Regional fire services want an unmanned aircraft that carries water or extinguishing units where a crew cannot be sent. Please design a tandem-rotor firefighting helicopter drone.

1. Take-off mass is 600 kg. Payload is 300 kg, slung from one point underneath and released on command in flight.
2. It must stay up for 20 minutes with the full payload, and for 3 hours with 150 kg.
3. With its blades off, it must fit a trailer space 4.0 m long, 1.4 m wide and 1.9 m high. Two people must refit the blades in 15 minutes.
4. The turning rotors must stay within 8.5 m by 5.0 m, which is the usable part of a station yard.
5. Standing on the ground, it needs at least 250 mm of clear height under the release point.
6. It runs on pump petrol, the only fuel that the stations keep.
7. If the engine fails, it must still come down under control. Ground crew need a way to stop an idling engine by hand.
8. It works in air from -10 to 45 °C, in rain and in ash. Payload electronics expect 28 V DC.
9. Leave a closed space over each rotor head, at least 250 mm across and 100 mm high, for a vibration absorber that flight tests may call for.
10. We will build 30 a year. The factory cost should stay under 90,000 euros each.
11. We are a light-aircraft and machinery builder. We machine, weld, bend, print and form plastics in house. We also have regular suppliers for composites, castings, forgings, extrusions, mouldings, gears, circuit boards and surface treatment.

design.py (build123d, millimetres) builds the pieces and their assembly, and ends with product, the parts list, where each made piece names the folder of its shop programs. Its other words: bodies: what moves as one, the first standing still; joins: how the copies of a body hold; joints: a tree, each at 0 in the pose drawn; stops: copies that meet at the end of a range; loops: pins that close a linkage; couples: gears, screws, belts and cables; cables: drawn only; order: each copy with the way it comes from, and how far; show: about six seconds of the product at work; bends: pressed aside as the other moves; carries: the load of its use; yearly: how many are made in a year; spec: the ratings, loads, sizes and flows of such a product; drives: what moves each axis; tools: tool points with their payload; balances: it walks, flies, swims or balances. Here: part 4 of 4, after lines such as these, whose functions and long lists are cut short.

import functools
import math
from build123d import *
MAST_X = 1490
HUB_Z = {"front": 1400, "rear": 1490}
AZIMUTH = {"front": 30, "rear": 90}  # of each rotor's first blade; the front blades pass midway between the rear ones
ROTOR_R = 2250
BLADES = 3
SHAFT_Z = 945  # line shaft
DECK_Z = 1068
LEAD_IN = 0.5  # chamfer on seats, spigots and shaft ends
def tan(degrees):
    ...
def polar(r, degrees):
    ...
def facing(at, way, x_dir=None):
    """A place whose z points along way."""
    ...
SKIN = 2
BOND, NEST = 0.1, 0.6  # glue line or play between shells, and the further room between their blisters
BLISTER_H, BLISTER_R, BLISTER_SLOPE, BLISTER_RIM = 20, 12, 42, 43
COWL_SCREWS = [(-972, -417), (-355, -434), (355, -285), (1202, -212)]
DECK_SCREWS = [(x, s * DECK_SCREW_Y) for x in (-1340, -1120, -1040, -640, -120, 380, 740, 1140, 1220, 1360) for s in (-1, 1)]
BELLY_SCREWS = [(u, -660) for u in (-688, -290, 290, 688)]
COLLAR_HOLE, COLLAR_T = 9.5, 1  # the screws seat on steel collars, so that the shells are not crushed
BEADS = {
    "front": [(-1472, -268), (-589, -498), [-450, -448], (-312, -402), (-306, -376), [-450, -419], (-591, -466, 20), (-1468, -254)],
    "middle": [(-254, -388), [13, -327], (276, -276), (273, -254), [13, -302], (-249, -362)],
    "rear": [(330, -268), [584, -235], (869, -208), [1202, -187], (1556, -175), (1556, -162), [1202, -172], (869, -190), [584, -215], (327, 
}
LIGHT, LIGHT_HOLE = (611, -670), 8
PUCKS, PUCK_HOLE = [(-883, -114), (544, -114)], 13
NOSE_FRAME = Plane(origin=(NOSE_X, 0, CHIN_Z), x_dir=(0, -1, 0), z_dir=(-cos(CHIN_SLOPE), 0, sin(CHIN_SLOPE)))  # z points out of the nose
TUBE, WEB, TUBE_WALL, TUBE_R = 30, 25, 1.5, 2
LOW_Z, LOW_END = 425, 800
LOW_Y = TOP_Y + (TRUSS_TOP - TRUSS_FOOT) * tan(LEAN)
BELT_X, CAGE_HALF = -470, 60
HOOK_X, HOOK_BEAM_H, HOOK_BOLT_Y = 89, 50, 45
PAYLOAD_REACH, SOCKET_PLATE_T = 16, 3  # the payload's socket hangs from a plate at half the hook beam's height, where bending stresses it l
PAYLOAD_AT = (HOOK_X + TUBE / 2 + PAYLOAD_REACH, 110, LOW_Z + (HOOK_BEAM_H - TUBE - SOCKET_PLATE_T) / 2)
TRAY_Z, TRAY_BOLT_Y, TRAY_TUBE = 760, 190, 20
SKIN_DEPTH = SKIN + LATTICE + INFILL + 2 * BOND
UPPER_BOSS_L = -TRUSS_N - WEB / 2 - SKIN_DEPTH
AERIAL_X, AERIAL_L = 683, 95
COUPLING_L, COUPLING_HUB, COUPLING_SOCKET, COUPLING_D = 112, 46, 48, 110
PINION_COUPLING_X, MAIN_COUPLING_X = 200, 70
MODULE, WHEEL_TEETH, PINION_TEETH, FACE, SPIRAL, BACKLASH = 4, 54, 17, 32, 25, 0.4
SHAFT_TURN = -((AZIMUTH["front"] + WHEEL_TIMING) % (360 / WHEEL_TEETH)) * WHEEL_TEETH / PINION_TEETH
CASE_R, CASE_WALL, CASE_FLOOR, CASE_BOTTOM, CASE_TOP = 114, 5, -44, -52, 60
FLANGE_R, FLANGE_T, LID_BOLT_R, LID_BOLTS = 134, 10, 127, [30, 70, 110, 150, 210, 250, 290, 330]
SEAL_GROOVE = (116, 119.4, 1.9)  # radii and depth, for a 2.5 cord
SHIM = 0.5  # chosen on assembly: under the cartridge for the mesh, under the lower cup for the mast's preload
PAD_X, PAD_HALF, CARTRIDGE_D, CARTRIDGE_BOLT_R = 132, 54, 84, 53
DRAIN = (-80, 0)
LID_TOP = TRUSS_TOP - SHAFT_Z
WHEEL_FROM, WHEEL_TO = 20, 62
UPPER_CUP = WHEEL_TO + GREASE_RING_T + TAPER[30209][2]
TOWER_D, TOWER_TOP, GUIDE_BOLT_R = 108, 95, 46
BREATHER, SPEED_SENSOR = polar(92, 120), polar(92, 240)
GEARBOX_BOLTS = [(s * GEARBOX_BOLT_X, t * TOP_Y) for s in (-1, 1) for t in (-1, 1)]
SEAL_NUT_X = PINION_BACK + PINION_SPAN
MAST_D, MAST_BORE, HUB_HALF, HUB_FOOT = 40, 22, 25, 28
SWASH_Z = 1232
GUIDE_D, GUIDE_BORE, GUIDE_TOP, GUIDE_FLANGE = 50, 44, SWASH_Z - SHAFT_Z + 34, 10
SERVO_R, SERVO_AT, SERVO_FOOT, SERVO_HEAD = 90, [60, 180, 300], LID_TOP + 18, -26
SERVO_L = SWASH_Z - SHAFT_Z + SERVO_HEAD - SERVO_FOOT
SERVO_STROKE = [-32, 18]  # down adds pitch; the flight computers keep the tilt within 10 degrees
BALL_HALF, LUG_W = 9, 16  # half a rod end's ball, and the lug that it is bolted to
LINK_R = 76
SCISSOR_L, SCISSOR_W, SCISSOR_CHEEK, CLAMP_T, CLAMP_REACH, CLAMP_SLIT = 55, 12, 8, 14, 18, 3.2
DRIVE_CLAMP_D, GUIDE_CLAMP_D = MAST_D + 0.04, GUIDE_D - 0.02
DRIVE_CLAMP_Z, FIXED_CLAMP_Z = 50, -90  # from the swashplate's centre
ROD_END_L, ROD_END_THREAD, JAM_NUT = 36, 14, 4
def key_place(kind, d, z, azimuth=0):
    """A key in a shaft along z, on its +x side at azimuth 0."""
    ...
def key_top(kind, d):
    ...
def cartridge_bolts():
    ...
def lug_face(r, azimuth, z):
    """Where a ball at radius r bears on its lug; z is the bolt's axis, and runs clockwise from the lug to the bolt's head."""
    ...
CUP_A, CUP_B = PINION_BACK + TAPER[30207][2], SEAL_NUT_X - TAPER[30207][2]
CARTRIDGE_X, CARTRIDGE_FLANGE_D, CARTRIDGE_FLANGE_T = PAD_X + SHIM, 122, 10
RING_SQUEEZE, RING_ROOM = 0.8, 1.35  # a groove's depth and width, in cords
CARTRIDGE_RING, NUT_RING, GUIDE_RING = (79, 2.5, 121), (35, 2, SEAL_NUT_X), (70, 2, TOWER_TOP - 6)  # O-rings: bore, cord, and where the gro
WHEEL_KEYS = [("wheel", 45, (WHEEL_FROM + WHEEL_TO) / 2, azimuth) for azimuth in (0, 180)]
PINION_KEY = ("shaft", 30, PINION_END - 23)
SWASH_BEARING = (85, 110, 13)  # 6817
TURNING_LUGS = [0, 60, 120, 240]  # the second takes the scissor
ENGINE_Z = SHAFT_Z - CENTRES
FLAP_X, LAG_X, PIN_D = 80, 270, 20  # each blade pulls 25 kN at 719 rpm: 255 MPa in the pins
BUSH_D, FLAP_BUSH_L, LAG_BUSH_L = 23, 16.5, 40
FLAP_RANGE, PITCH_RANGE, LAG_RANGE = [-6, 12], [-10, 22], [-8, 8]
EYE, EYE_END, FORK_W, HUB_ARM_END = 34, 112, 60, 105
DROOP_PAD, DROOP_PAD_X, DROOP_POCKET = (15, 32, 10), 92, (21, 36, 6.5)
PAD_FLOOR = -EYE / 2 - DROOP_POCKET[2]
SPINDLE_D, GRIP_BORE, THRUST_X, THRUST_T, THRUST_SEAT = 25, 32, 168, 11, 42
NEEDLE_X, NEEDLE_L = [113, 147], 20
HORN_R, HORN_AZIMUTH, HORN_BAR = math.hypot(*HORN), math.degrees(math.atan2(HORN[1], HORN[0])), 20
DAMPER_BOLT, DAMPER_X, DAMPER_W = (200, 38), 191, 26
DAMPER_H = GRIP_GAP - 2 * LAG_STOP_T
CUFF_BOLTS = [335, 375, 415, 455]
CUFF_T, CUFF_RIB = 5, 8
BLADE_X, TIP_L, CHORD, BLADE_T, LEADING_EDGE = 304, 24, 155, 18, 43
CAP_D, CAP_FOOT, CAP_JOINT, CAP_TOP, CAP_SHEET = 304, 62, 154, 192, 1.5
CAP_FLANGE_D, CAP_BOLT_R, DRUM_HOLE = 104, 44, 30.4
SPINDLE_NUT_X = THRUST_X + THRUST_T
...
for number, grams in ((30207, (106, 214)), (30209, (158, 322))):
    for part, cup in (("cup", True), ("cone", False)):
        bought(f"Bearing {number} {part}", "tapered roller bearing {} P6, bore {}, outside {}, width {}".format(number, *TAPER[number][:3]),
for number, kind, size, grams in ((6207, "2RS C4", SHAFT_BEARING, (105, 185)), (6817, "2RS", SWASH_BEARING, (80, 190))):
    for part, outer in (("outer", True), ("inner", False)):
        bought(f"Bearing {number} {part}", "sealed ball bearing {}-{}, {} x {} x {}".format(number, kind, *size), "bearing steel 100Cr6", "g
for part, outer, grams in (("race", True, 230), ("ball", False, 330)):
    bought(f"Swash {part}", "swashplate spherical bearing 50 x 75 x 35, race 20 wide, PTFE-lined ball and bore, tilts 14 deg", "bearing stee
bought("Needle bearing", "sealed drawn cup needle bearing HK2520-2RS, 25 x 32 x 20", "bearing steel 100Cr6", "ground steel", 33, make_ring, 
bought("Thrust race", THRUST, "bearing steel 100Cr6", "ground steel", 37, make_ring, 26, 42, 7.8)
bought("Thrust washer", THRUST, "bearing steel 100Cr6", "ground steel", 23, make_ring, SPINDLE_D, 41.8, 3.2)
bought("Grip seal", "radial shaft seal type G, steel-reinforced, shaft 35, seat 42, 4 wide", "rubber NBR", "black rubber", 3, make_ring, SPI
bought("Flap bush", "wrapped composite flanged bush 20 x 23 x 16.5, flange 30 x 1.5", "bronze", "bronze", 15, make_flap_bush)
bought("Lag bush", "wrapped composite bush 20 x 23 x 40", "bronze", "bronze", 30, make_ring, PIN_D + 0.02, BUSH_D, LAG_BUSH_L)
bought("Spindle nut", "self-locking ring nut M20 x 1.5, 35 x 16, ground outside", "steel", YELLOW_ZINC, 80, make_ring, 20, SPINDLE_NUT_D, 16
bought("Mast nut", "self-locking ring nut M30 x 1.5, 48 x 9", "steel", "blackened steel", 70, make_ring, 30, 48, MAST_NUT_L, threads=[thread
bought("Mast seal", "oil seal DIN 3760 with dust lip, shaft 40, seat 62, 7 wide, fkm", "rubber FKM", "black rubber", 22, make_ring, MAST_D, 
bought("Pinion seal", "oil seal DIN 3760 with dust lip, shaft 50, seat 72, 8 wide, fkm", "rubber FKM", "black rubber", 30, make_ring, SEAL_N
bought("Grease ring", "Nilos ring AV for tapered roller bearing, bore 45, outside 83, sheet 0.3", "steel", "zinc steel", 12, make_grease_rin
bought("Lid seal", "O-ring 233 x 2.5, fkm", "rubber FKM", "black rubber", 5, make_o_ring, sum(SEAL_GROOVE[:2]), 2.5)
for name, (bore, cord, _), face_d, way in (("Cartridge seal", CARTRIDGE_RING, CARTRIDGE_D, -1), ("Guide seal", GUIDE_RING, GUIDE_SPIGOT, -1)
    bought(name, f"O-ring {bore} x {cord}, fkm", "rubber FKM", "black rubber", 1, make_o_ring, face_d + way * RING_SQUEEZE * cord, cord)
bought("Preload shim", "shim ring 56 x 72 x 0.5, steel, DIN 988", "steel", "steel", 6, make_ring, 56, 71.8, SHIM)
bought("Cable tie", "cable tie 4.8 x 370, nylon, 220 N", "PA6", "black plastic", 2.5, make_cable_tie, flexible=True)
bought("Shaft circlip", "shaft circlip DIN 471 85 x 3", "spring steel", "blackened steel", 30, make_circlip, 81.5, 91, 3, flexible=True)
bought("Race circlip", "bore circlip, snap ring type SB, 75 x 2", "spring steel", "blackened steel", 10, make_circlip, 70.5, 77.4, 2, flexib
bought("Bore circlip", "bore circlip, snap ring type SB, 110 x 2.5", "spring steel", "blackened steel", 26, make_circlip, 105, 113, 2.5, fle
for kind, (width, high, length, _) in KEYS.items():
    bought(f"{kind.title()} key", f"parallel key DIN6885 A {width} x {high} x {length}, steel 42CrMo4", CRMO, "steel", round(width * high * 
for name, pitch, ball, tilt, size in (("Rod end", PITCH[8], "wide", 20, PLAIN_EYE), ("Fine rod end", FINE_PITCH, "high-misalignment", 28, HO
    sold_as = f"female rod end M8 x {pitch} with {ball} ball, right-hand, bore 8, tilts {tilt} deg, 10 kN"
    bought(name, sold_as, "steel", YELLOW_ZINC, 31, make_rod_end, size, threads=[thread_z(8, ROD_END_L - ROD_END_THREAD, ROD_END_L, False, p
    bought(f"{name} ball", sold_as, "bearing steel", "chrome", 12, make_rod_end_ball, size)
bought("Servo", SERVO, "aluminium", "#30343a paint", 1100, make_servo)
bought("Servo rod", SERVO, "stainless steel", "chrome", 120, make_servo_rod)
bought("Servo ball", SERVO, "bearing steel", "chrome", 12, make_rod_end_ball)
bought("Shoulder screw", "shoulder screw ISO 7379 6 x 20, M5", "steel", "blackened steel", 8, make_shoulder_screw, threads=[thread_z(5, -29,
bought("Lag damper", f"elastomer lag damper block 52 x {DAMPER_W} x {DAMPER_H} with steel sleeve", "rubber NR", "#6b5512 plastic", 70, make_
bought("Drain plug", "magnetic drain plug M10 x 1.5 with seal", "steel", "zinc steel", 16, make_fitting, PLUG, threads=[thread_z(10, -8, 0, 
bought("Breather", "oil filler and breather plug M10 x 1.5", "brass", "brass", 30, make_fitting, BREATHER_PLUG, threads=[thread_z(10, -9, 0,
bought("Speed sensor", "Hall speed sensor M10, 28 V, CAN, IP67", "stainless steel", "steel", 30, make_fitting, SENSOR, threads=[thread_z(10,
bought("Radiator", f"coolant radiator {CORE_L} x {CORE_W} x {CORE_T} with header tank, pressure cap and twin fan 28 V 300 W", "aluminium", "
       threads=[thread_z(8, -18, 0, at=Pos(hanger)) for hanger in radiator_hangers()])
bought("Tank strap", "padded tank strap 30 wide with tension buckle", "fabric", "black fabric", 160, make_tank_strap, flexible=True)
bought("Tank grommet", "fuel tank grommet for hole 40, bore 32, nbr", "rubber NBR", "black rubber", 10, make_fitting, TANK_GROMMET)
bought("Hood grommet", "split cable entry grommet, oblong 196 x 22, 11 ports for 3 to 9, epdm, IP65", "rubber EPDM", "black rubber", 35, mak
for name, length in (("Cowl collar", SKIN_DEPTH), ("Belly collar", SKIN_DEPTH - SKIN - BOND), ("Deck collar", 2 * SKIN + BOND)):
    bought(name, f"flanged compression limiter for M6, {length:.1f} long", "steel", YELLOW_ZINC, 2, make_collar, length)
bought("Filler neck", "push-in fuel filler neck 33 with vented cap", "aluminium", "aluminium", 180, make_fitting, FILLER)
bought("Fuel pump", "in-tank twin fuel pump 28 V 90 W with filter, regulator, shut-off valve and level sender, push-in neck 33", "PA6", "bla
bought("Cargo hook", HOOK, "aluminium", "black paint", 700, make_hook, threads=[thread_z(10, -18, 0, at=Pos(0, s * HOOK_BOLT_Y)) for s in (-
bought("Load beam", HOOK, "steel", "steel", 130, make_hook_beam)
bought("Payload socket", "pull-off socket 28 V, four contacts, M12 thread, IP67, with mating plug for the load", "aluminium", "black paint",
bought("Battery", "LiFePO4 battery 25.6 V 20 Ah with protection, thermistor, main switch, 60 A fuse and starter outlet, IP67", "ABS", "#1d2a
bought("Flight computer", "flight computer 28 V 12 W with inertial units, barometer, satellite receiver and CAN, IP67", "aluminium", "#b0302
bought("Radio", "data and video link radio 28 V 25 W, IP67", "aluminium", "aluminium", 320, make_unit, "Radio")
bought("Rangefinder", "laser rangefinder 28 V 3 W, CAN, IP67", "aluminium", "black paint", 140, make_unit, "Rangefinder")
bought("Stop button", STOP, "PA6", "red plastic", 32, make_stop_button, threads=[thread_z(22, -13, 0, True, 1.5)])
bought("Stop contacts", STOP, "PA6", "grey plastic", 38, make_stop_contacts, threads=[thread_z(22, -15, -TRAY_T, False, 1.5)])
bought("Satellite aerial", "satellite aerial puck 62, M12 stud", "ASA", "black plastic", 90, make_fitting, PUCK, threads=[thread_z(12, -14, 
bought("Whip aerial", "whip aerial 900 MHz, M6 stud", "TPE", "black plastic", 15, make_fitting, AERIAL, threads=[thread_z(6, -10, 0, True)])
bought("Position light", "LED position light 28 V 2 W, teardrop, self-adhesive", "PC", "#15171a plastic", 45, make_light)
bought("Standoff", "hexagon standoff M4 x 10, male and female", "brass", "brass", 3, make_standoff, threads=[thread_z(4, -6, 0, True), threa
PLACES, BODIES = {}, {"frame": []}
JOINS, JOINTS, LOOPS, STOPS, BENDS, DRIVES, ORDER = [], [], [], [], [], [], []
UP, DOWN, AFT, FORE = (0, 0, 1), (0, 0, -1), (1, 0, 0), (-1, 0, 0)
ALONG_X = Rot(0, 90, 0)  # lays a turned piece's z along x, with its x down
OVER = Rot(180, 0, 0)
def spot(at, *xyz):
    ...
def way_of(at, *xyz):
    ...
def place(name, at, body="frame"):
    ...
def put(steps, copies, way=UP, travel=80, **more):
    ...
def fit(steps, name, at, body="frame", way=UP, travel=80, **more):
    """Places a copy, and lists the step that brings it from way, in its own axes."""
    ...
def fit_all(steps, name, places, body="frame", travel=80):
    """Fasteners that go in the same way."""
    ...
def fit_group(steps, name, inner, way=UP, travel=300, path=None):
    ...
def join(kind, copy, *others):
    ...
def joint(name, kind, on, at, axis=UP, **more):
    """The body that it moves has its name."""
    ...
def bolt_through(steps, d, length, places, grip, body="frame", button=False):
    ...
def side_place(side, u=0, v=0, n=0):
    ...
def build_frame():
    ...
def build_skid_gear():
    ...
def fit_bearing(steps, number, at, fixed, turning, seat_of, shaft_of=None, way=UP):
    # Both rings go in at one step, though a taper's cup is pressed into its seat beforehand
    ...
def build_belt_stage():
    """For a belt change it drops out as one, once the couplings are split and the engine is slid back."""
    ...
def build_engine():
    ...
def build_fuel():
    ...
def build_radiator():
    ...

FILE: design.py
def build_hook():
    hook = Pos(HOOK_X, 0, LOW_Z - TUBE / 2)
    release = joint("release", "hinge", "frame", hook * Pos(HOOK_PIVOT[0], 0, HOOK_PIVOT[1]), (0, 1, 0), range=HOOK_SWING)
    parts = [place("Cargo hook", hook), place("Load beam", hook, release)]
    put(ORDER, parts, DOWN)
    fit_all(ORDER, screw(10, 65), [hook * Pos(0, s * HOOK_BOLT_Y, HOOK_BEAM_H) for s in (-1, 1)])
    # The beam's torque is what its latch holds at 500 kg; the actuator only trips the latch and returns the beam
    DRIVES.append({"joint": release, "by": parts, "rated": 165, "peak": 250, "speed": 240, "brake": True})
    fit(ORDER, "Whip aerial", Pos(AERIAL_X, -LOW_Y, LOW_Z - TUBE / 2 - UPPER_BOSS_L) * OVER)
    socket = Pos(*PAYLOAD_AT) * OVER
    fit(ORDER, "Payload socket", socket)
    fit(ORDER, nut(12, "ISO4035"), socket * Pos(0, 0, -SOCKET_PLATE_T) * OVER, travel=25)


TRAY = Pos(TRAY_X, 0, TRAY_Z + TRAY_TUBE / 2)


def fit_unit(steps, name, at):
    fit(steps, name, TRAY * at)
    fit_all(steps, screw(5, 8), [TRAY * at * Pos(x, y, FOOT_T) for x, y in unit_screws(name)])

def build_avionics():
    steps = []
    fit(steps, "Avionics tray", TRAY)
    for name, at in unit_places()[:-1]:
        fit_unit(steps, name, at)
    board = TRAY * Pos(*BOARD_AT, TRAY_T)
    fit_all(steps, "Standoff", [board * Pos(*hole) for hole in BOARD_HOLES])
    fit(steps, "Power board", board * Pos(0, 0, STANDOFF))
    fit_all(steps, screw(4, 8, True), [board * Pos(*hole, STANDOFF + BOARD_T) for hole in BOARD_HOLES])
    hood_steps = []
    hood = fit(hood_steps, "Board hood", board)
    for s in (-1, 1):
        join("press", hood, fit(hood_steps, "Hood grommet", board * facing((s * (BOARD_L / 2 + HOOD_GAP + HOOD_WALL / 2), 0, HOOD_NOTCH_Z), (s, 0, 0), (0, s, 0))))
    fit_group(steps, "hood", hood_steps, travel=80)
    fit_all(steps, screw(5, 8), [board * Pos(x, y, FOOT_T) for x, y in hood_screws()])
    fit_group(ORDER, "avionics", steps, path=[[0, 0, 5], [-800, 0, 0]])
    fit_all(ORDER, screw(5, 25), [Pos(x, s * TRAY_BOLT_Y, TRAY_Z - TRAY_TUBE / 2) * OVER for x in tray_bearer_xs() for s in (-1, 1)])
    fit_unit(ORDER, *unit_places()[-1])
    fit(ORDER, "Stop button", TRAY * Pos(*STOP_AT) * OVER)
    ORDER.append({"put": [place("Stop contacts", TRAY * Pos(*STOP_AT) * OVER)], "path": [[0, 0, 150], [-900, 0, 0]]})


def gearbox_place(end):
    return Pos(-MAST_X, 0, SHAFT_Z) if end == "front" else Pos(MAST_X, 0, SHAFT_Z) * Rot(0, 0, 180)


def rotor_place(end, z, blade=0):
    return Pos(-MAST_X if end == "front" else MAST_X, 0, z) * Rot(0, 0, AZIMUTH[end] + 360 * blade / BLADES)


def in_groove(at, ring):
    _, cord, z = ring
    return at * Pos(0, 0, z + RING_ROOM * cord / 2)


def build_gearbox(end):
    """The gearbox, with the line shaft that leads to it."""
    box, rotor, way = gearbox_place(end), f"{end} rotor", -1 if end == "front" else 1
    steps, cartridge_steps, mast_steps, guide_steps = [], [], [], []
    joint(rotor, "hinge", "frame", box, (0, 0, -way))
    axis = box * Rot(-way * SHAFT_TURN, 0, 0) * facing((0, 0, 0), AFT, UP)
    inner = Pos(BELT_X, 0, SHAFT_Z) * Rot(SHAFT_TURN, 0, 0) * facing((way * MAIN_COUPLING_X, 0, 0), (way, 0, 0), DOWN)
    outer = axis * Pos(0, 0, PINION_COUPLING_X)
    socket = COUPLING_L - COUPLING_SOCKET
    fit(ORDER, "Disc coupling", inner, "line shaft", travel=50)
    fit(ORDER, f"{end.title()} line shaft", inner * facing((0, 0, socket), AFT, UP), "line shaft", AFT, 2200)
    fit(ORDER, "Disc coupling", outer, "line shaft", DOWN, 400)
    for coupling in (inner, outer):
        for bolt in coupling_bolts():
            bolt_through(ORDER, 10, 75, [coupling * bolt * Pos(0, 0, 30)], 60, "line shaft")
    case = fit(steps, "Gear case", box)
    fit(steps, "Drain plug", box * Pos(*DRAIN, CASE_BOTTOM) * OVER)
    fit(steps, "Preload shim", box * Pos(0, 0, CASE_FLOOR - SHIM))
    low_cone = fit_bearing(steps, 30207, box * Pos(0, 0, CASE_FLOOR), "frame", rotor, case)[1]
    barrel = box * facing((0, 0, 0), AFT, UP)
    cartridge = fit(cartridge_steps, "Pinion cartridge", barrel)
    fit(cartridge_steps, "Mesh shim", barrel * Pos(0, 0, PAD_X), way=DOWN)
    fit(cartridge_steps, "Cartridge seal", in_groove(barrel, CARTRIDGE_RING), way=DOWN)
    cones = [fit_bearing(cartridge_steps, 30207, barrel * Pos(0, 0, CUP_A) * OVER, "frame", "line shaft", cartridge)[1]]
    pinion = fit(cartridge_steps, "Bevel pinion", axis, "line shaft", DOWN, 180)
    fit(cartridge_steps, "Pinion spacer", axis, "line shaft", travel=120)
    cones.append(fit_bearing(cartridge_steps, 30207, barrel * Pos(0, 0, CUP_B), "frame", "line shaft", cartridge)[1])
    fit(cartridge_steps, "Nut seal", in_groove(axis, NUT_RING), "line shaft")
    fit(cartridge_steps, "Seal nut", axis, "line shaft")
    join("press", cartridge, fit(cartridge_steps, "Pinion seal", barrel * Pos(0, 0, SEAL_NUT_X + 7)))
    join("press", pinion, *cones)
    fit(cartridge_steps, "Shaft key", axis * key_place(*PINION_KEY), "line shaft")
    fit_group(steps, f"{end} pinion", cartridge_steps, way_of(box, *AFT), 100)
    fit_all(steps, screw(8, 22), [barrel * Pos(*bolt, CARTRIDGE_X + CARTRIDGE_FLANGE_T) for bolt in cartridge_bolts()])
    shaft = rotor_place(end, SHAFT_Z)
    mast = fit(mast_steps, f"{end.title()} mast", shaft, rotor)
    for key in WHEEL_KEYS:
        fit(mast_steps, "Wheel key", shaft * key_place(*key), rotor)
    join("press", mast, low_cone, fit(mast_steps, "Bevel wheel", shaft, rotor, travel=600))
    fit(mast_steps, "Grease ring", shaft * Pos(0, 0, WHEEL_TO), rotor, travel=600)
    cup, cone = place("Bearing 30209 cup", box * Pos(0, 0, UPPER_CUP) * OVER), place("Bearing 30209 cone", box * Pos(0, 0, UPPER_CUP) * OVER, rotor)
    put(mast_steps, [cup, cone], travel=600)
    join("press", cone, mast)
    fit_group(steps, f"{end} mast", mast_steps, travel=150)
    fit(steps, "Lid seal", box * Pos(0, 0, CASE_TOP - SEAL_GROOVE[2] / 2), travel=600)
    join("press", cup, fit(steps, "Gear lid", box, travel=600))
    fit_all(steps, screw(6, 25), [box * Pos(*polar(LID_BOLT_R, a), LID_TOP) for a in LID_BOLTS])
    guide = fit(guide_steps, "Swash guide", box)
    join("press", guide, fit(guide_steps, "Mast seal", box * Pos(0, 0, TOWER_TOP - 4), way=DOWN))
    fit(guide_steps, "Guide seal", in_groove(box, GUIDE_RING), way=DOWN)
    fit_group(steps, f"{end} guide", guide_steps, travel=600)
    fit_all(steps, screw(6, 16), [box * Pos(*polar(GUIDE_BOLT_R, 45 + 90 * k), TOWER_TOP + GUIDE_FLANGE) for k in range(4)])
    fit(steps, "Breather", box * Pos(*BREATHER, LID_TOP))
    fit(steps, "Speed sensor", box * Pos(*SPEED_SENSOR, LID_TOP))
    build_swashplate(end, steps, mast, guide)
    fit_group(ORDER, f"{end} gearbox", steps, (way, 0, 0), 400)
    fit_all(ORDER, screw(10, 35), [box * Pos(*bolt, CASE_TOP) * OVER for bolt in GEARBOX_BOLTS])
    for coupling in (inner, outer):
        fit(ORDER, "Hub set screw", coupling * facing((key_top("shaft", 30) - 0.3 + COUPLING_SET_L, 0, COUPLING_SET_Z), AFT), "line shaft", travel=12)


def ball_centre(face):
    return face * Pos(0, 0, BALL_HALF)


def eye_place(face, toward):
    """An eye on the ball at face, with its neck pointing at the place toward."""
    centre, bolt = ball_centre(face).position, Vector(way_of(face, *UP))
    neck = (toward.position - centre).normalized()
    return facing(centre, neck, bolt.cross(neck))


def fit_rod_end(steps, face, toward, body, ball_body, way=None, name="Rod end"):
    eye_at = eye_place(face, toward)
    put(steps, [place(name, eye_at, body), place(f"{name} ball", face, ball_body)], way or way_of(face, *UP), 25)
    return eye_at


def bolt_ball(steps, face, body):
    fit(steps, screw(8, 35), face * Pos(0, 0, 2 * BALL_HALF), body, travel=37)


def build_scissor(steps, name, clamp_at, d, face, on, ring, bulge):
    """From a clamp on the body on to the ball at face; bulge: 1 if its elbow stands up, -1 if down."""
    root = clamp_at * Pos(d / 2 + CLAMP_REACH, 0, 0)
    a, b, pin = root.position, ball_centre(face).position, Vector(way_of(clamp_at, 0, 1, 0))
    elbow = (a + b) / 2 + (b - a).normalized().cross(pin) * bulge * math.sqrt(SCISSOR_L ** 2 - (b - a).length ** 2 / 4)
    fork_at = facing(a, pin, elbow - a)
    fork, arm = joint(f"{name} fork", "hinge", on, fork_at), joint(f"{name} arm", "hinge", f"{name} fork", fork_at * Pos(SCISSOR_L, 0, 0))
    LOOPS.append({"type": "ball", "between": [arm, ring], "at": spot(ball_centre(face), 0, 0, 0), "axis": way_of(face, *UP)})
    inner = []
    eye_at = fit_rod_end(inner, face, Pos(elbow), arm, ring)
    fit(inner, "Scissor arm", eye_at, arm)
    fit_group(steps, f"{name} arm", inner, way_of(face, *UP), 20)
    bolt_ball(steps, face, ring)
    fit(steps, "Scissor fork", fork_at, fork, (0, -bulge, 0), 20)
    fit_all(steps, "Shoulder screw", [fork_at * Pos(x, 0, SCISSOR_W / 2 + 0.1 + SCISSOR_CHEEK) for x in (0, SCISSOR_L)], fork, 31)


def link_face(end, blade):
    """The turning ring's lug for that blade's pitch link, or with blade 0.5 for the scissor."""
    return rotor_place(end, SWASH_Z, blade) * lug_face(LINK_R, HORN_AZIMUTH * (1 if end == "front" else -1), 0)


def blade_place(end, blade):
    return rotor_place(end, HUB_Z[end], blade) * (Location() if end == "front" else OVER)


def build_swashplate(end, steps, mast, guide):
    centre, rotor, inner = gearbox_place(end) * Pos(0, 0, SWASH_Z - SHAFT_Z), f"{end} rotor", []
    lift = joint(f"{end} collective", "slide", "frame", centre, range=SERVO_STROKE)
    fixed = joint(f"{end} cyclic", "ball", lift, centre, range={"tilt": [-10, 10], "lean": [-10, 10], "turn": [-4, 4]})
    turning = joint(f"{end} turning ring", "hinge", fixed, centre)
    ring_at = rotor_place(end, SWASH_Z) * Rot(0, 0, HORN_AZIMUTH * (1 if end == "front" else -1))
    clamps = {"Guide clamp": (centre * Pos(0, 0, FIXED_CLAMP_Z), GUIDE_CLAMP_D, "frame", guide), "Drive clamp": (ring_at * Rot(0, 0, TURNING_LUGS[1]) * Pos(0, 0, DRIVE_CLAMP_Z), DRIVE_CLAMP_D, rotor, mast)}
    ring, race = fit(inner, "Fixed ring", centre, fixed), place("Swash race", centre, fixed)
    put(inner, [race, place("Swash ball", centre, lift)])
    join("press", race, ring)
    fit(inner, "Race circlip", centre * Pos(0, 0, 10), fixed)
    turning_steps = []
    outer_ring = fit(turning_steps, "Turning ring", ring_at, turning)
    fit_bearing(turning_steps, 6817, centre * Pos(0, 0, -SWASH_BEARING[2] / 2), turning, fixed, outer_ring, ring, DOWN)
    fit(turning_steps, "Bore circlip", centre * Pos(0, 0, -9), turning, DOWN)
    fit_group(inner, f"{end} turning ring", turning_steps, travel=60)
    fit(inner, "Shaft circlip", centre * Pos(0, 0, 6.5), fixed)
    for name, (at, d, body, shaft) in clamps.items():
        if name == "Drive clamp":
            fit_group(steps, f"{end} swashplate", inner, travel=400)
        join("clamp", fit(steps, name, at, body, travel=450), shaft)
        fit(steps, screw(5, 22), at * facing((-d / 2 - 10, 11, 0), (0, 1, 0)), body, travel=24)
    at, d = clamps["Guide clamp"][:2]
    build_scissor(steps, f"{end} fixed scissor", at, d, centre * lug_face(SERVO_R, 0, SERVO_HEAD), "frame", fixed, -1)
    at, d = clamps["Drive clamp"][:2]
    build_scissor(steps, f"{end} drive scissor", at, d, link_face(end, 0.5), rotor, turning, 1)
    for k, azimuth in enumerate(SERVO_AT, 1):
        foot, head = gearbox_place(end) * lug_face(SERVO_R, azimuth, SERVO_FOOT), centre * lug_face(SERVO_R, azimuth, SERVO_HEAD)
        case_at = gearbox_place(end) * Rot(0, 0, azimuth) * Pos(SERVO_R, 0, SERVO_FOOT)
        case = joint(f"{end} servo {k} eye", "ball", "frame", case_at, range=[-6, 6])
        rod = joint(f"{end} servo {k}", "slide", case, case_at, range=SERVO_STROKE)
        LOOPS.append({"type": "ball", "between": [rod, fixed], "at": spot(ball_centre(head), 0, 0, 0), "axis": way_of(head, *UP)})
        parts = [place("Servo", case_at, case), place("Servo rod", case_at * Pos(0, 0, SERVO_L) * OVER, rod)]
        put(steps, [*parts, place("Servo ball", foot), place("Servo ball", head, fixed)], way_of(case_at, *AFT), 60)
        bolt_ball(steps, foot, "frame")
        bolt_ball(steps, head, fixed)
        DRIVES.append({"joint": rod, "by": parts, "rated": 1500, "peak": 2200, "speed": 100})
    for k in range(BLADES):
        face = link_face(end, k)
        link = joint(f"{end} link {k + 1}", "ball", turning, eye_place(face, ball_centre(blade_place(end, k) * horn_face())), range=[-18, 18])
        fit_rod_end(steps, face, ball_centre(blade_place(end, k) * horn_face()), link, turning)
        bolt_ball(steps, face, turning)


def screw_shell(collar, length, places):
    fit_all(ORDER, collar, places)
    fit_all(ORDER, screw(6, length, True), [at * Pos(0, 0, COLLAR_T) for at in places])


def build_looms():
    for turn, longeron in ((180, "Top longeron-1"), (0, "Top longeron-2")):
        for x in TIE_X:
            tie = place("Cable tie", Pos(x, 0, 0) * Rot(0, 0, turn))
            ORDER.append({"put": [tie], "in_place": "tied"})
            join("tie", tie, longeron)


def build_skin():
    """Each cowl, belly panel and the deck comes off by its own screws, with the rotors in place."""
    for side, s in (("left", -1), ("right", 1)):
        at, steps = side_place(side), []
        infill = fit(steps, f"Belly infill {side}", at)
        lattice = fit(steps, f"Belly lattice {side}", at)
        join("glue", lattice, infill, fit(steps, "Position light", side_place(side, *LIGHT, -SKIN - BOND) * Rot(0, 0, 90 + 90 * s)))
        fit_group(ORDER, f"{side} belly", steps, way_of(at, *UP), 100)
        screw_shell("Belly collar", 16, [side_place(side, u, v, -SKIN - BOND) for u, v in BELLY_SCREWS])
        steps = []
        cowl, blister, panel = (fit(steps, f"{name} {side}", at) for name in ("Cowl", "Blister", "Louvre panel"))
        join("glue", panel, cowl, blister)
        for which, base, n in zip(BEADS, (cowl, panel, cowl), (0, BLISTER_H + NEST / 2 + SKIN + 2 * BOND, 0)):
            join("glue", base, fit(steps, f"{which.title()} bead {side}", at * Pos(0, 0, n)))
        fit_group(ORDER, f"{side} cowl", steps, way_of(at, *UP), 100)
        screw_shell("Cowl collar", 20, [side_place(side, u, v) for u, v in COWL_SCREWS])
    steps = []
    fit(steps, "Deck", Location())
    fit_all(steps, "Satellite aerial", [Pos(x, y, DECK_Z) for x, y in PUCKS])
    fit_all(steps, nut(12, "ISO4035"), [Pos(x, y, DECK_Z - SKIN) * OVER for x, y in PUCKS])
    fit_group(ORDER, "deck", steps, travel=100)
    for end, cap, at, way in (("Front", "Nose cap", Location(NOSE_FRAME), FORE), ("Rear", "Tail cap", Location(), AFT)):
        cap = place(cap, at)  # bonded to its pylon on the bench, though listed here one after the other
        put(ORDER, cap, way, 350)
        join("glue", fit(ORDER, f"{end} pylon", Location(), travel=520), cap)
    screw_shell("Deck collar", 16, [Pos(x, y, DECK_Z) for x, y in DECK_SCREWS])


def build_head(end):
    rotor, at, steps = f"{end} rotor", rotor_place(end, HUB_Z[end]), []
    hub = fit(steps, "Hub", at, rotor)
    for k in range(BLADES):
        arm, blade, inner = rotor_place(end, HUB_Z[end], k), blade_place(end, k), []
        pad = fit(steps, "Droop pad", arm * Pos(DROOP_PAD_X, 0, PAD_FLOOR), rotor)
        join("glue", pad, hub)
        spindle = f"Spindle-{len(PLACES['Droop pad'])}"
        flap = joint(f"{end} flap {k + 1}", "hinge", rotor, arm * Pos(FLAP_X, 0, 0), (0, -1, 0), range=FLAP_RANGE, holds_by=[pad, spindle])
        pitch = joint(f"{end} pitch {k + 1}", "hinge", flap, arm * Pos(THRUST_X, 0, 0), (1 if end == "front" else -1, 0, 0), range=PITCH_RANGE)
        along = arm * ALONG_X
        grip = fit(inner, "Grip", blade, pitch)
        for x in reversed(NEEDLE_X):
            join("press", grip, fit(inner, "Needle bearing", along * Pos(0, 0, x), pitch, DOWN))
        put(inner, [place("Thrust race", along * Pos(0, 0, THRUST_X), pitch), place("Thrust washer", along * Pos(0, 0, SPINDLE_NUT_X - 3.2), flap)], way_of(along, *UP), 130)
        join("press", grip, fit(inner, "Grip seal", along * Pos(0, 0, SPINDLE_NUT_X + LEAD_IN), pitch, travel=130))
        eye = []
        fit(eye, "Spindle", along, flap)
        for s in (-1, 1):
            join("press", spindle, fit(eye, "Flap bush", arm * facing((FLAP_X, s * EYE / 2, 0), (0, s, 0)), flap, travel=20))
        fit_group(inner, f"{end} spindle {k + 1}", eye, way_of(along, *DOWN), 100)
        fit(inner, "Spindle nut", along * Pos(0, 0, SPINDLE_NUT_X), flap, travel=120)
        dampers = [arm * Pos(DAMPER_BOLT[0], s * DAMPER_BOLT[1], 0) for s in (-1, 1)]
        put(inner, [place("Lag stop", arm * turn * Pos(0, 0, DAMPER_H / 2), pitch) for turn in (Location(), OVER)], way_of(arm, *AFT), 120)
        put(inner, [place("Lag damper", d, pitch) for d in dampers], way_of(arm, *AFT), 120)
        bolt_through(inner, 6, 70, [d * Pos(0, 0, FORK_W / 2) for d in dampers], FORK_W, pitch, True)
        fit_group(steps, f"{end} grip {k + 1}", inner, way_of(arm, *AFT), 80)
        pin = arm * facing((FLAP_X, FORK_W / 2 * (1 if end == "front" else -1), 0), (0, 1 if end == "front" else -1, 0))
        fit(steps, "Hinge pin", pin, rotor)
        fit(steps, nut(PIN_THREAD), pin * Pos(0, 0, -PIN_L) * OVER, rotor, travel=24)
        BENDS.append([pad, spindle])
        STOPS.extend({"joint": flap, "at": angle, "between": [spindle, hub]} for angle in FLAP_RANGE)
    fit_group(ORDER, f"{end} hub", steps, travel=100)
    fit(ORDER, "Mast nut", at * Pos(0, 0, HUB_HALF), rotor)
    for k in range(BLADES):
        link, pitch, length = f"{end} link {k + 1}", f"{end} pitch {k + 1}", link_length(end)
        horn, inner = blade_place(end, k) * horn_face(), []
        low = eye_place(link_face(end, k), ball_centre(horn))
        fit(inner, f"{end.title()} pitch rod", low, link)
        fit(inner, nut(8, "ISO4035"), low * Pos(0, 0, ROD_END_L + JAM_NUT) * OVER, link)
        fit(inner, nut(8, "ISO4035", FINE_PITCH), low * Pos(0, 0, length - ROD_END_L - JAM_NUT), link)
        fit_rod_end(inner, horn, low, link, pitch, way_of(low, *UP), "Fine rod end")
        fit_group(ORDER, link, inner, way_of(low, *UP), 300)
        bolt_ball(ORDER, horn, pitch)
        LOOPS.append({"type": "ball", "between": [link, pitch], "at": spot(ball_centre(horn), 0, 0, 0), "axis": way_of(horn, *UP)})
    fit(ORDER, "Cap post", at, rotor)
    fit(ORDER, "Post set screw", at * POST_LOCK, rotor, travel=12)
    fit(ORDER, "Cap drum", at * Pos(0, 0, CAP_FOOT + CAP_SHEET), rotor)
    fit_all(ORDER, screw(6, 10, True), [at * Pos(*polar(CAP_BOLT_R, 120 * k), CAP_FOOT + CAP_SHEET) for k in range(3)], rotor)
    fit(ORDER, "Cap stem", at, rotor)
    fit(ORDER, "Cap lid", at * Pos(0, 0, CAP_TOP - CAP_SHEET) * OVER, rotor, DOWN)
    fit(ORDER, screw(6, 12, True), at * Pos(0, 0, CAP_TOP), rotor)


def build_blade(end, k):
    arm, at, steps, pitch = rotor_place(end, HUB_Z[end], k), blade_place(end, k), [], f"{end} pitch {k + 1}"
    lag = joint(f"{end} lag {k + 1}", "hinge", pitch, arm * Pos(LAG_X, 0, 0), range=LAG_RANGE)
    blade = fit(steps, "Blade spar", at, lag)
    join("glue", blade, fit(steps, "Trailing edge", at, lag, (0, -1, 0)), fit(steps, "Blade tip", at * Pos(ROTOR_R - TIP_L, 0, 0), lag, AFT), fit(steps, "Root bar", at, lag, FORE, 200))
    cuffs = [fit(steps, "Cuff", arm * turn, lag) for turn in (Location(), OVER)]
    join("press", fit(steps, "Lag bush", arm * Pos(LAG_X, 0, -LAG_BUSH_L / 2), lag), *cuffs)
    bolt_through(steps, 8, 45, [arm * Pos(x, 0, BLADE_T / 2 + CUFF_RIB) for x in CUFF_BOLTS], BLADE_T + 2 * CUFF_RIB, lag, True)
    fit_group(ORDER, f"{end} blade {k + 1}", steps, way_of(arm, *AFT), 80)
    fit(ORDER, "Hinge pin", arm * Pos(LAG_X, 0, FORK_W / 2), pitch, travel=90)
    fit(ORDER, nut(PIN_THREAD), arm * Pos(LAG_X, 0, FORK_W / 2 - PIN_L) * OVER, pitch, travel=25)
    count = len(PLACES["Blade spar"])
    BENDS.extend([f"Lag damper-{2 * count - d}", cuff] for d in (0, 1) for cuff in cuffs)
    STOPS.extend({"joint": lag, "at": angle, "between": [cuffs[0], f"Lag stop-{2 * count - 1}"]} for angle in LAG_RANGE)


def build_all():
    build_frame()
    build_skid_gear()
    build_hook()
    build_belt_stage()
    build_engine()
    build_fuel()
    build_avionics()
    for end in HUB_Z:
        build_gearbox(end)
    build_radiator()
    build_looms()
    build_skin()
    for end in HUB_Z:
        build_head(end)
    for end in HUB_Z:
        for k in range(BLADES):
            build_blade(end, k)


def copies(name):
    piece = MAKERS[name]()
    return [at * piece for at in PLACES[name]]


build_all()

# ---------------------------------------------------------------- cables and hoses
# One 28 V rail: the engine's generator (40 A) and the battery (25.6 V, 20 Ah, 60 A fuse) meet on the power board.
# Each load has a fuse and a keyed socket there, and a four-core cable with 28 V, return and the CAN pair:
#   six servos (6 A peak each; both drives and the absolute sensors inside), two flight computers (0.5 A), radio (1 A), rangefinder (0.1 A),
#   two rotor speed sensors, two radiator fans (5.4 A each), hook (2 A), payload (2 A) and the two lights (0.15 A).
# A servo's cable has two more cores, so that each of its two drives has its own fuse.
# Ignition (3 A) and fuel pump (3.2 A) hang behind a relay whose coil runs through the stop button, so that it stops the engine;
# the servos stay live for autorotation. The starter has its own cable from the battery. The aerials have coaxial leads.
CABLES = []
RING_R, RING_Z, UNDER_DECK = 156, 1036, 1000
lanes = {-1: 0, 1: 0}

def cable(d, *corners, end="frame", finish="black rubber"):
    """From corner to corner, with bends of 3.2 diameters' radius."""
    corners = [Vector(c) for c in corners]
    ways = [(b - a).normalized() for a, b in zip(corners, corners[1:])]
    points = [(corners[0], ways[0])]
    for corner, before, after in zip(corners[1:], ways, ways[1:]):
        reach = 3.2 * d * tan(before.get_angle(after) / 2)
        points += [p for p in ((corner - before * reach, before), (corner + after * reach, after)) if (p[0] - points[-1][0]).length > 2 and (p[0] - corners[-1]).length > 2]
    points.append((corners[-1], ways[-1]))
    bodies = ["frame"] * (len(points) - 1) + [end]
    CABLES.append({"d": d, "finish": finish, "through": [[body, [round(v, 1) for v in at], [round(v, 3) for v in way]] for body, (at, way) in zip(bodies, points)]})


def from_board(name, reach):
    """A socket's mouth, and the first corner outside the hood."""
    edge = 1 if name in SOCKETS[1] else -1
    mouth = TRAY * Pos(BOARD_AT[0] + edge * BOARD_L / 2, BOARD_AT[1] + socket_y(SOCKETS[edge].index(name)), TRAY_T + STANDOFF + BOARD_T + SOCKET_Z)
    return [mouth.position, mouth.position + Vector(edge * reach, 0, 0)]


def loom(side, start, end):
    """The next free lane of a loom, between two x."""
    k, lanes[side] = lanes[side], lanes[side] + 1
    return [(x, side * (LOOM_Y + LOOM_PITCH * (k % 2)), LOOM_Z + LOOM_PITCH * (k // 2)) for x in (start, end)]


def aft(name, side, end):
    """From the board's rear edge into a loom."""
    start = from_board(name, 53 + 11 * SOCKETS[1].index(name))
    return start + loom(side, start[1].X, end)


def unit_socket(k, side, reach):
    """The last corner before one of a unit's two sockets, and the socket."""
    name, at = unit_places()[k]
    length, _, height = UNITS[name][1]
    return [(TRAY * at * Pos(length / 2 + 3 + r, side * 14, height - 14)).position for r in (reach, 0)]


def pylon_run(end, azimuth, lane):
    """From under the deck up past the gearbox's lid, and round the mast to that azimuth."""
    box, turn = gearbox_place(end), math.copysign(1, azimuth)
    start, z = turn * (24 + 3 * lane), RING_Z + 7 * lane - SHAFT_Z
    count = max(1, round(abs(azimuth - start) / 32))
    x, y = polar(RING_R, start)
    ring = [(*polar(RING_R, start + (azimuth - start) * k / count), z) for k in range(count + 1)]
    return [(box * Pos(*p)).position for p in [(x + 130, y, UNDER_DECK - SHAFT_Z - 7 * lane), (x, y, UNDER_DECK - SHAFT_Z - 7 * lane), *ring]]


def wire_pylons():
    for end in HUB_Z:
        box = gearbox_place(end)
        for name, azimuth, lane in (("servo 1", 60, 0), ("servo 2", 180, 1), ("servo 3", -60, 0), ("speed sensor", -120, 1)):
            run, servo = pylon_run(end, azimuth, lane), "servo" in name
            if end == "front":
                start = from_board(f"front {name}", 42)
                start += [(start[1].X, run[0].Y, z) for z in (880, run[0].Z)]
            else:
                start = aft(f"rear {name}", int(math.copysign(1, run[0].Y)), run[0].X - 110)
            if servo:
                tail = [(RING_R, 0, SERVO_FOOT + SERVO_PLUG[2]), (SERVO_R + SERVO_PLUG[0], 0, SERVO_FOOT + SERVO_PLUG[2])]
                run = run[:-1] + [run[-1] - Vector(0, 0, 7 * lane)]
            else:
                tail = [(RING_R, 0, LID_TOP + 55), (math.hypot(*SPEED_SENSOR), 0, LID_TOP + 55), (math.hypot(*SPEED_SENSOR), 0, LID_TOP + 30)]
            cable(5.5 if servo else 4, *start, *run, *[(box * Rot(0, 0, azimuth) * Pos(*p)).position for p in tail], end=f"{end} {name} eye" if servo else "frame")


def wire_engine():
    # Plugs, hose clips and the fuel return are not drawn
    back, (pump_x, pump_y) = 257, TANK_PORTS[1]
    cable(9, *aft("generator", -1, 335), (335, -30, ENGINE_Z - 60), (back, -30, ENGINE_Z - 60), finish="red rubber")
    cable(5.5, *aft("ignition", -1, 320), (320, -20, ENGINE_Z + 10), (back, -20, ENGINE_Z + 10))
    start = unit_socket(0, -1, 45)[::-1]
    cable(10, *start, *loom(-1, start[1].X + 90, 270), (270, -80, ENGINE_Z + 85), (205, -80, ENGINE_Z + 85), finish="red rubber")  # starter
    cable(5, *aft("fuel pump", 1, pump_x), (pump_x, pump_y + 14, TANK_TOP + 17))
    cable(10, (pump_x - 14, pump_y, TANK_TOP + 17), (340, pump_y, TANK_TOP + 17), (250, pump_y, ENGINE_Z + 190), (125, pump_y, ENGINE_Z + 190))  # fuel
    start = from_board("fan 2", 37)
    start += [start[1] + Vector(0, 0, 42), *loom(1, start[1].X + 200, RADIATOR_AT.X)]
    for side, run in ((-1, aft("fan 1", -1, RADIATOR_AT.X)), (1, start)):
        motor = Pos(RADIATOR_AT) * RADIATOR_LEAN * Pos(FAN_X + FAN_MOTOR_D / 2, side * FAN_Y, SHROUD_H + FAN_MOTOR_H - 8)
        cable(5, *run, *[(motor * Pos(reach, 0, 0)).position for reach in (60, 0)])
    inlet = (HEADER_AT.X - math.sqrt(HEADER_D ** 2 / 4 - (HOSE_Y - HEADER_AT.Y) ** 2), HOSE_Y, HOSE_Z)
    for (x, side), start in zip(CYLINDERS[1::2], ([OUTLET, (OUTLET.X, OUTLET.Y, HOSE_Z)], [inlet])):  # coolant, to the heads and back
        z = ENGINE_Z + CRANK_Z
        cable(20, *start, (295, side * HOSE_Y, HOSE_Z), (295, side * 235, z), (x + 60, side * 235, z))


def wire_avionics():
    cable(9, *from_board("battery", 53), *unit_socket(0, 1, 32), finish="red rubber")
    stop, top = from_board("stop button", 37), (TRAY * Pos(*STOP_AT, STOP_DEPTH)).position
    cable(4, *stop, stop[1] + Vector(0, 0, 60), (top.X, top.Y, stop[1].Z + 60), top)
    radio, socket = from_board("radio", 37), unit_socket(3, 1, 30)
    cable(4, *radio, radio[1] + Vector(0, 0, 50), socket[0] + Vector(0, 0, 50), *socket)
    for k, (x, y) in enumerate(PUCKS, 1):
        start, socket = from_board(f"computer {k}", 37), unit_socket(k, 2 * k - 3, 15)
        cable(4, *start, *[(start[1] + socket[0]) / 2 + Vector(0, s * 22, 45) for s in ((-1, 1) if socket[0].Y > start[1].Y else (1, -1))], *socket)
        socket = unit_socket(k, 3 - 2 * k, 14)
        lane = loom(-1, x, socket[0].X + 20) if x > 0 else []
        cable(3, (x, y, DECK_Z - 14), (x, y, 990 if lane else 880), *lane, (socket[0].X, socket[0].Y, 880), *socket)
    start, socket = from_board("rangefinder", 42), unit_socket(4, 1, 30)
    cable(4, *start, (start[1].X, start[1].Y, socket[0].Z), *socket)
    z = LOW_Z - TUBE / 2 - 14
    cable(4, *aft("hook", -1, 352), (352, -150, z), (300, 0, z), (HOOK_X + 44, 0, z))
    socket, z = unit_socket(3, -1, 30), LOW_Z - TUBE / 2 - UPPER_BOSS_L - 4
    cable(3, (AERIAL_X, 6.4 - LOW_Y, z), (AERIAL_X, 35 - LOW_Y, z), (325, 35 - LOW_Y, z), *loom(-1, 325, socket[0].X), *socket)
    for side, s in (("left", -1), ("right", 1)):
        behind = [side_place(side, LIGHT[0], v, n).position for v, n in ((-135, -17.5), (LIGHT[1], -17.5), (LIGHT[1], -SKIN_DEPTH))]
        cable(3, *aft("lights", s, LIGHT[0]), *behind)
    start, (x, y, z) = from_board("payload", 37), PAYLOAD_AT
    start.append(start[1] + Vector(0, 0, 42))
    top = z + PAYLOAD_STUD
    cable(4, *start, *loom(1, start[1].X + 200, 352), (352, 140, 968), (352, 140, top + 16), (x, y, top + 16), (x, y, top))


wire_engine()
wire_pylons()
wire_avionics()

if __name__ == "__main__":
    assembly = Compound(children=[
        *copies("Cowl left"),  # Cowl left
        *copies("Blister left"),  # Blister left
        *copies("Front bead left"),  # Front bead left
        *copies("Middle bead left"),  # Middle bead left
        *copies("Rear bead left"),  # Rear bead left
        *copies("Louvre panel left"),  # Louvre panel left
        *copies("Belly lattice left"),  # Belly lattice left
        *copies("Belly infill left"),  # Belly infill left
        *copies("Leg left"),  # Leg left
        *copies("Cowl right"),  # Cowl right
        *copies("Blister right"),  # Blister right
        *copies("Front bead right"),  # Front bead right
        *copies("Middle bead right"),  # Middle bead right
        *copies("Rear bead right"),  # Rear bead right
        *copies("Louvre panel right"),  # Louvre panel right
        *copies("Belly lattice right"),  # Belly lattice right
        *copies("Belly infill right"),  # Belly infill right
        *copies("Leg right"),  # Leg right
        *copies("Front pylon"),  # Front pylon
        *copies("Front mast"),  # Front mast
        *copies("Front pitch rod"),  # Front pitch rod
        *copies("Rear pylon"),  # Rear pylon
        *copies("Rear mast"),  # Rear mast
        *copies("Rear pitch rod"),  # Rear pitch rod
        *copies("Deck"),  # Deck
        *copies("Nose cap"),  # Nose cap
        *copies("Tail cap"),  # Tail cap
        *copies("Top longeron"),  # Top longeron
        *copies("Lower longeron"),  # Lower longeron
        *copies("Top cross tube"),  # Top cross tube
        *copies("Top bearer"),  # Top bearer
        *copies("Lower cross tube"),  # Lower cross tube
        *copies("Lower bearer"),  # Lower bearer
        *copies("Hook beam"),  # Hook beam
        *copies("Tray bearer"),  # Tray bearer
        *copies("Engine bearer"),  # Engine bearer
        *copies("Arch tube"),  # Arch tube
        *copies("Foot doubler"),  # Foot doubler
        *copies("Strut"),  # Strut
        *copies("Outer brace"),  # Outer brace
        *copies("Inner brace"),  # Inner brace
        *copies("Post"),  # Post
        *copies("Front line shaft"),  # Front line shaft
        *copies("Rear line shaft"),  # Rear line shaft
        *copies("Crush sleeve"),  # Crush sleeve
        *copies("Hook sleeve"),  # Hook sleeve
        *copies("Bearer sleeve"),  # Bearer sleeve
        *copies("Tray sleeve"),  # Tray sleeve
        *copies("Tapped sleeve"),  # Tapped sleeve
        *copies("Firewall"),  # Firewall
        *copies("Socket plate"),  # Socket plate
        *copies("Upper boss"),  # Upper boss
        *copies("Deck boss"),  # Deck boss
        *copies("Lower boss"),  # Lower boss
        *copies("Skid"),  # Skid
        *copies("Toe cap"),  # Toe cap
        *copies("Gusset"),  # Gusset
        *copies("Arch lug"),  # Arch lug
        *copies("Skid pin"),  # Skid pin
        *copies("Gear case"),  # Gear case
        *copies("Gear lid"),  # Gear lid
        *copies("Pinion cartridge"),  # Pinion cartridge
        *copies("Mesh shim"),  # Mesh shim
        *copies("Pinion spacer"),  # Pinion spacer
        *copies("Seal nut"),  # Seal nut
        *copies("Swash guide"),  # Swash guide
        *copies("Fixed ring"),  # Fixed ring
        *copies("Turning ring"),  # Turning ring
        *copies("Drive clamp"),  # Drive clamp
        *copies("Guide clamp"),  # Guide clamp
        *copies("Scissor fork"),  # Scissor fork
        *copies("Scissor arm"),  # Scissor arm
        *copies("Upper pulley"),  # Upper pulley
        *copies("Lower pulley"),  # Lower pulley
        *copies("Pulley spacer"),  # Pulley spacer
        *copies("Cage plate"),  # Cage plate
        *copies("Cage spacer"),  # Cage spacer
        *copies("Main shaft"),  # Main shaft
        *copies("Clutch shaft"),  # Clutch shaft
        *copies("Hub"),  # Hub
        *copies("Droop pad"),  # Droop pad
        *copies("Spindle"),  # Spindle
        *copies("Grip"),  # Grip
        *copies("Hinge pin"),  # Hinge pin
        *copies("Cuff"),  # Cuff
        *copies("Lag stop"),  # Lag stop
        *copies("Blade spar"),  # Blade spar
        *copies("Trailing edge"),  # Trailing edge
        *copies("Root bar"),  # Root bar
        *copies("Blade tip"),  # Blade tip
        *copies("Cap post"),  # Cap post
        *copies("Cap stem"),  # Cap stem
        *copies("Cap drum"),  # Cap drum
        *copies("Cap lid"),  # Cap lid
        *copies("Fuel tank"),  # Fuel tank
        *copies("Avionics tray"),  # Avionics tray
        *copies("Power board"),  # Power board
        *copies("Board hood"),  # Board hood
        *copies("Engine"),  # Engine
        *copies("Engine flange"),  # Engine flange
        *copies("Exhaust"),  # Exhaust
        *copies("Heat shield"),  # Heat shield
        *copies("Clutch"),  # Clutch
        *copies("Freewheel"),  # Freewheel
        *copies("Freewheel circlip"),  # Freewheel circlip
        *copies("Belt"),  # Belt
        *copies("Idler axle"),  # Idler axle
        *copies("Idler roller"),  # Idler roller
        *copies("Disc coupling"),  # Disc coupling
        *copies("Hub set screw"),  # Hub set screw
        *copies("Post set screw"),  # Post set screw
        *copies("Isolator"),  # Isolator
        *copies("Bevel wheel"),  # Bevel wheel
        *copies("Bevel pinion"),  # Bevel pinion
        *copies("Bearing 30207 cup"),  # Bearing 30207 cup
        *copies("Bearing 30207 cone"),  # Bearing 30207 cone
        *copies("Bearing 30209 cup"),  # Bearing 30209 cup
        *copies("Bearing 30209 cone"),  # Bearing 30209 cone
        *copies("Bearing 6207 outer"),  # Bearing 6207 outer
        *copies("Bearing 6207 inner"),  # Bearing 6207 inner
        *copies("Bearing 6817 outer"),  # Bearing 6817 outer
        *copies("Bearing 6817 inner"),  # Bearing 6817 inner
        *copies("Swash race"),  # Swash race
        *copies("Swash ball"),  # Swash ball
        *copies("Needle bearing"),  # Needle bearing
        *copies("Thrust race"),  # Thrust race
        *copies("Thrust washer"),  # Thrust washer
        *copies("Grip seal"),  # Grip seal
        *copies("Flap bush"),  # Flap bush
        *copies("Lag bush"),  # Lag bush
        *copies("Spindle nut"),  # Spindle nut
        *copies("Mast nut"),  # Mast nut
        *copies("Grease ring"),  # Grease ring
        *copies("Mast seal"),  # Mast seal
        *copies("Pinion seal"),  # Pinion seal
        *copies("Lid seal"),  # Lid seal
        *copies("Cartridge seal"),  # Cartridge seal
        *copies("Guide seal"),  # Guide seal
        *copies("Nut seal"),  # Nut seal
        *copies("Preload shim"),  # Preload shim
        *copies("Cable tie"),  # Cable tie
        *copies("Shaft circlip"),  # Shaft circlip
        *copies("Race circlip"),  # Race circlip
        *copies("Bore circlip"),  # Bore circlip
        *copies("Shaft key"),  # Shaft key
        *copies("Freewheel key"),  # Freewheel key
        *copies("Pulley key"),  # Pulley key
        *copies("Wheel key"),  # Wheel key
        *copies("Rod end"),  # Rod end
        *copies("Rod end ball"),  # Rod end ball
        *copies("Fine rod end"),  # Fine rod end
        *copies("Fine rod end ball"),  # Fine rod end ball
        *copies("Servo"),  # Servo
        *copies("Servo rod"),  # Servo rod
        *copies("Servo ball"),  # Servo ball
        *copies("Shoulder screw"),  # Shoulder screw
        *copies("Lag damper"),  # Lag damper
        *copies("Drain plug"),  # Drain plug
        *copies("Breather"),  # Breather
        *copies("Speed sensor"),  # Speed sensor
        *copies("Radiator"),  # Radiator
        *copies("Tank strap"),  # Tank strap
        *copies("Tank grommet"),  # Tank grommet
        *copies("Hood grommet"),  # Hood grommet
        *copies("Cowl collar"),  # Cowl collar
        *copies("Belly collar"),  # Belly collar
        *copies("Deck collar"),  # Deck collar
        *copies("Filler neck"),  # Filler neck
        *copies("Fuel pump"),  # Fuel pump
        *copies("Cargo hook"),  # Cargo hook
        *copies("Load beam"),  # Load beam
        *copies("Payload socket"),  # Payload socket
        *copies("Battery"),  # Battery
        *copies("Flight computer"),  # Flight computer
        *copies("Radio"),  # Radio
        *copies("Rangefinder"),  # Rangefinder
        *copies("Stop button"),  # Stop button
        *copies("Stop contacts"),  # Stop contacts
        *copies("Satellite aerial"),  # Satellite aerial
        *copies("Whip aerial"),  # Whip aerial
        *copies("Position light"),  # Position light
        *copies("Standoff"),  # Standoff
        *copies("Cap screw M10x65"),  # Cap screw M10x65
        *copies("Lock nut M10"),  # Lock nut M10
        *copies("Button screw M6x50"),  # Button screw M6x50
        *copies("Lock nut M6"),  # Lock nut M6
        *copies("Button screw M10x55"),  # Button screw M10x55
        *copies("Thin nut M12"),  # Thin nut M12
        *copies("Cap screw M8x30"),  # Cap screw M8x30
        *copies("Cap screw M8x60"),  # Cap screw M8x60
        *copies("Cap screw M10x40"),  # Cap screw M10x40
        *copies("Cap screw M10x50"),  # Cap screw M10x50
        *copies("Cap screw M10x30"),  # Cap screw M10x30
        *copies("Cap screw M5x8"),  # Cap screw M5x8
        *copies("Button screw M4x8"),  # Button screw M4x8
        *copies("Cap screw M5x25"),  # Cap screw M5x25
        *copies("Cap screw M10x75"),  # Cap screw M10x75
        *copies("Cap screw M8x22"),  # Cap screw M8x22
        *copies("Cap screw M6x25"),  # Cap screw M6x25
        *copies("Cap screw M6x16"),  # Cap screw M6x16
        *copies("Cap screw M5x22"),  # Cap screw M5x22
        *copies("Cap screw M8x35"),  # Cap screw M8x35
        *copies("Cap screw M10x35"),  # Cap screw M10x35
        *copies("Cap screw M8x45"),  # Cap screw M8x45
        *copies("Button screw M6x16"),  # Button screw M6x16
        *copies("Button screw M6x20"),  # Button screw M6x20
        *copies("Button screw M6x70"),  # Button screw M6x70
        *copies("Lock nut M16"),  # Lock nut M16
        *copies("Thin nut M8"),  # Thin nut M8
        *copies("Thin nut M8x1"),  # Thin nut M8x1
        *copies("Button screw M6x10"),  # Button screw M6x10
        *copies("Button screw M6x12"),  # Button screw M6x12
        *copies("Button screw M8x45"),  # Button screw M8x45
        *copies("Lock nut M8"),  # Lock nut M8
    ])

GEAR_RATIO = WHEEL_TEETH / PINION_TEETH


def flight(turn, coning, front, rear, release=0):
    pose = {"front rotor": turn, "release": release}
    for end, strokes in (("front", front), ("rear", rear)):
        for k, stroke in enumerate(strokes, 1):
            pose |= {f"{end} servo {k}": stroke, f"{end} flap {k}": coning}
    return pose


product = {
    "name": "Tandem-rotor fire-fighting helicopter drone",
    "yearly": 30,
    "pieces": PIECES,
    "bodies": BODIES,
    "joins": JOINS,
    "joints": JOINTS,
    "loops": LOOPS,
    "stops": STOPS,
    "bends": BENDS,
    "couples": [
        {"follows": "line shaft", "drive": "front rotor", "ratio": GEAR_RATIO, "between": ["Bevel pinion-1", "Bevel wheel-1"]},
        {"follows": "rear rotor", "drive": "line shaft", "ratio": 1 / GEAR_RATIO, "between": ["Bevel wheel-2", "Bevel pinion-2"]},
        {"follows": "engine", "drive": "line shaft", "between": ["Lower pulley-1", "Upper pulley-1"], "belt": "Belt-1"},
    ],
    # The engine gives 450 N m at 2,283 rpm; this is listed at the front rotor, for both rotors together
    "drives": [{"joint": "front rotor", "by": ["Engine-1", "Engine flange-1"], "rated": 1300, "peak": 1400, "speed": 4310}, *DRIVES],
    "tools": [{"on": "Load beam-1", "at": [HOOK_X, 0, LOW_Z - TUBE / 2 + HOOK_PIVOT[1]], "payload_kg": 300}],
    "balances": True,
    "cables": CABLES,
    "carries": [{"on": ["Load beam-1"], "newtons": 2940}],
    "order": ORDER,
    "show": [
        {"move": flight(120, 1, (0, 0, 0), (0, 0, 0)), "seconds": 1.2},
        {"move": flight(360, 4, (-24, -24, -24), (-24, -24, -24)), "seconds": 1.2, "steady": True},
        {"move": flight(600, 3, (-3, -16, -29), (-3, -16, -29)), "seconds": 1.2, "steady": True},
        {"move": flight(840, 3, (-12, -12, -12), (-20, -20, -20), HOOK_SWING[1]), "seconds": 1.2, "steady": True},
        {"move": flight(1080, 0, (0, 0, 0), (0, 0, 0)), "seconds": 1.2},
    ],
    "spec": {"size": [None, None, 1692], "grams": 287500, "volts": 28, "hot": {"Exhaust-1": 450, "Heat shield-1": 180, "Engine-1": 120, "Engine flange-1": 90}},
}
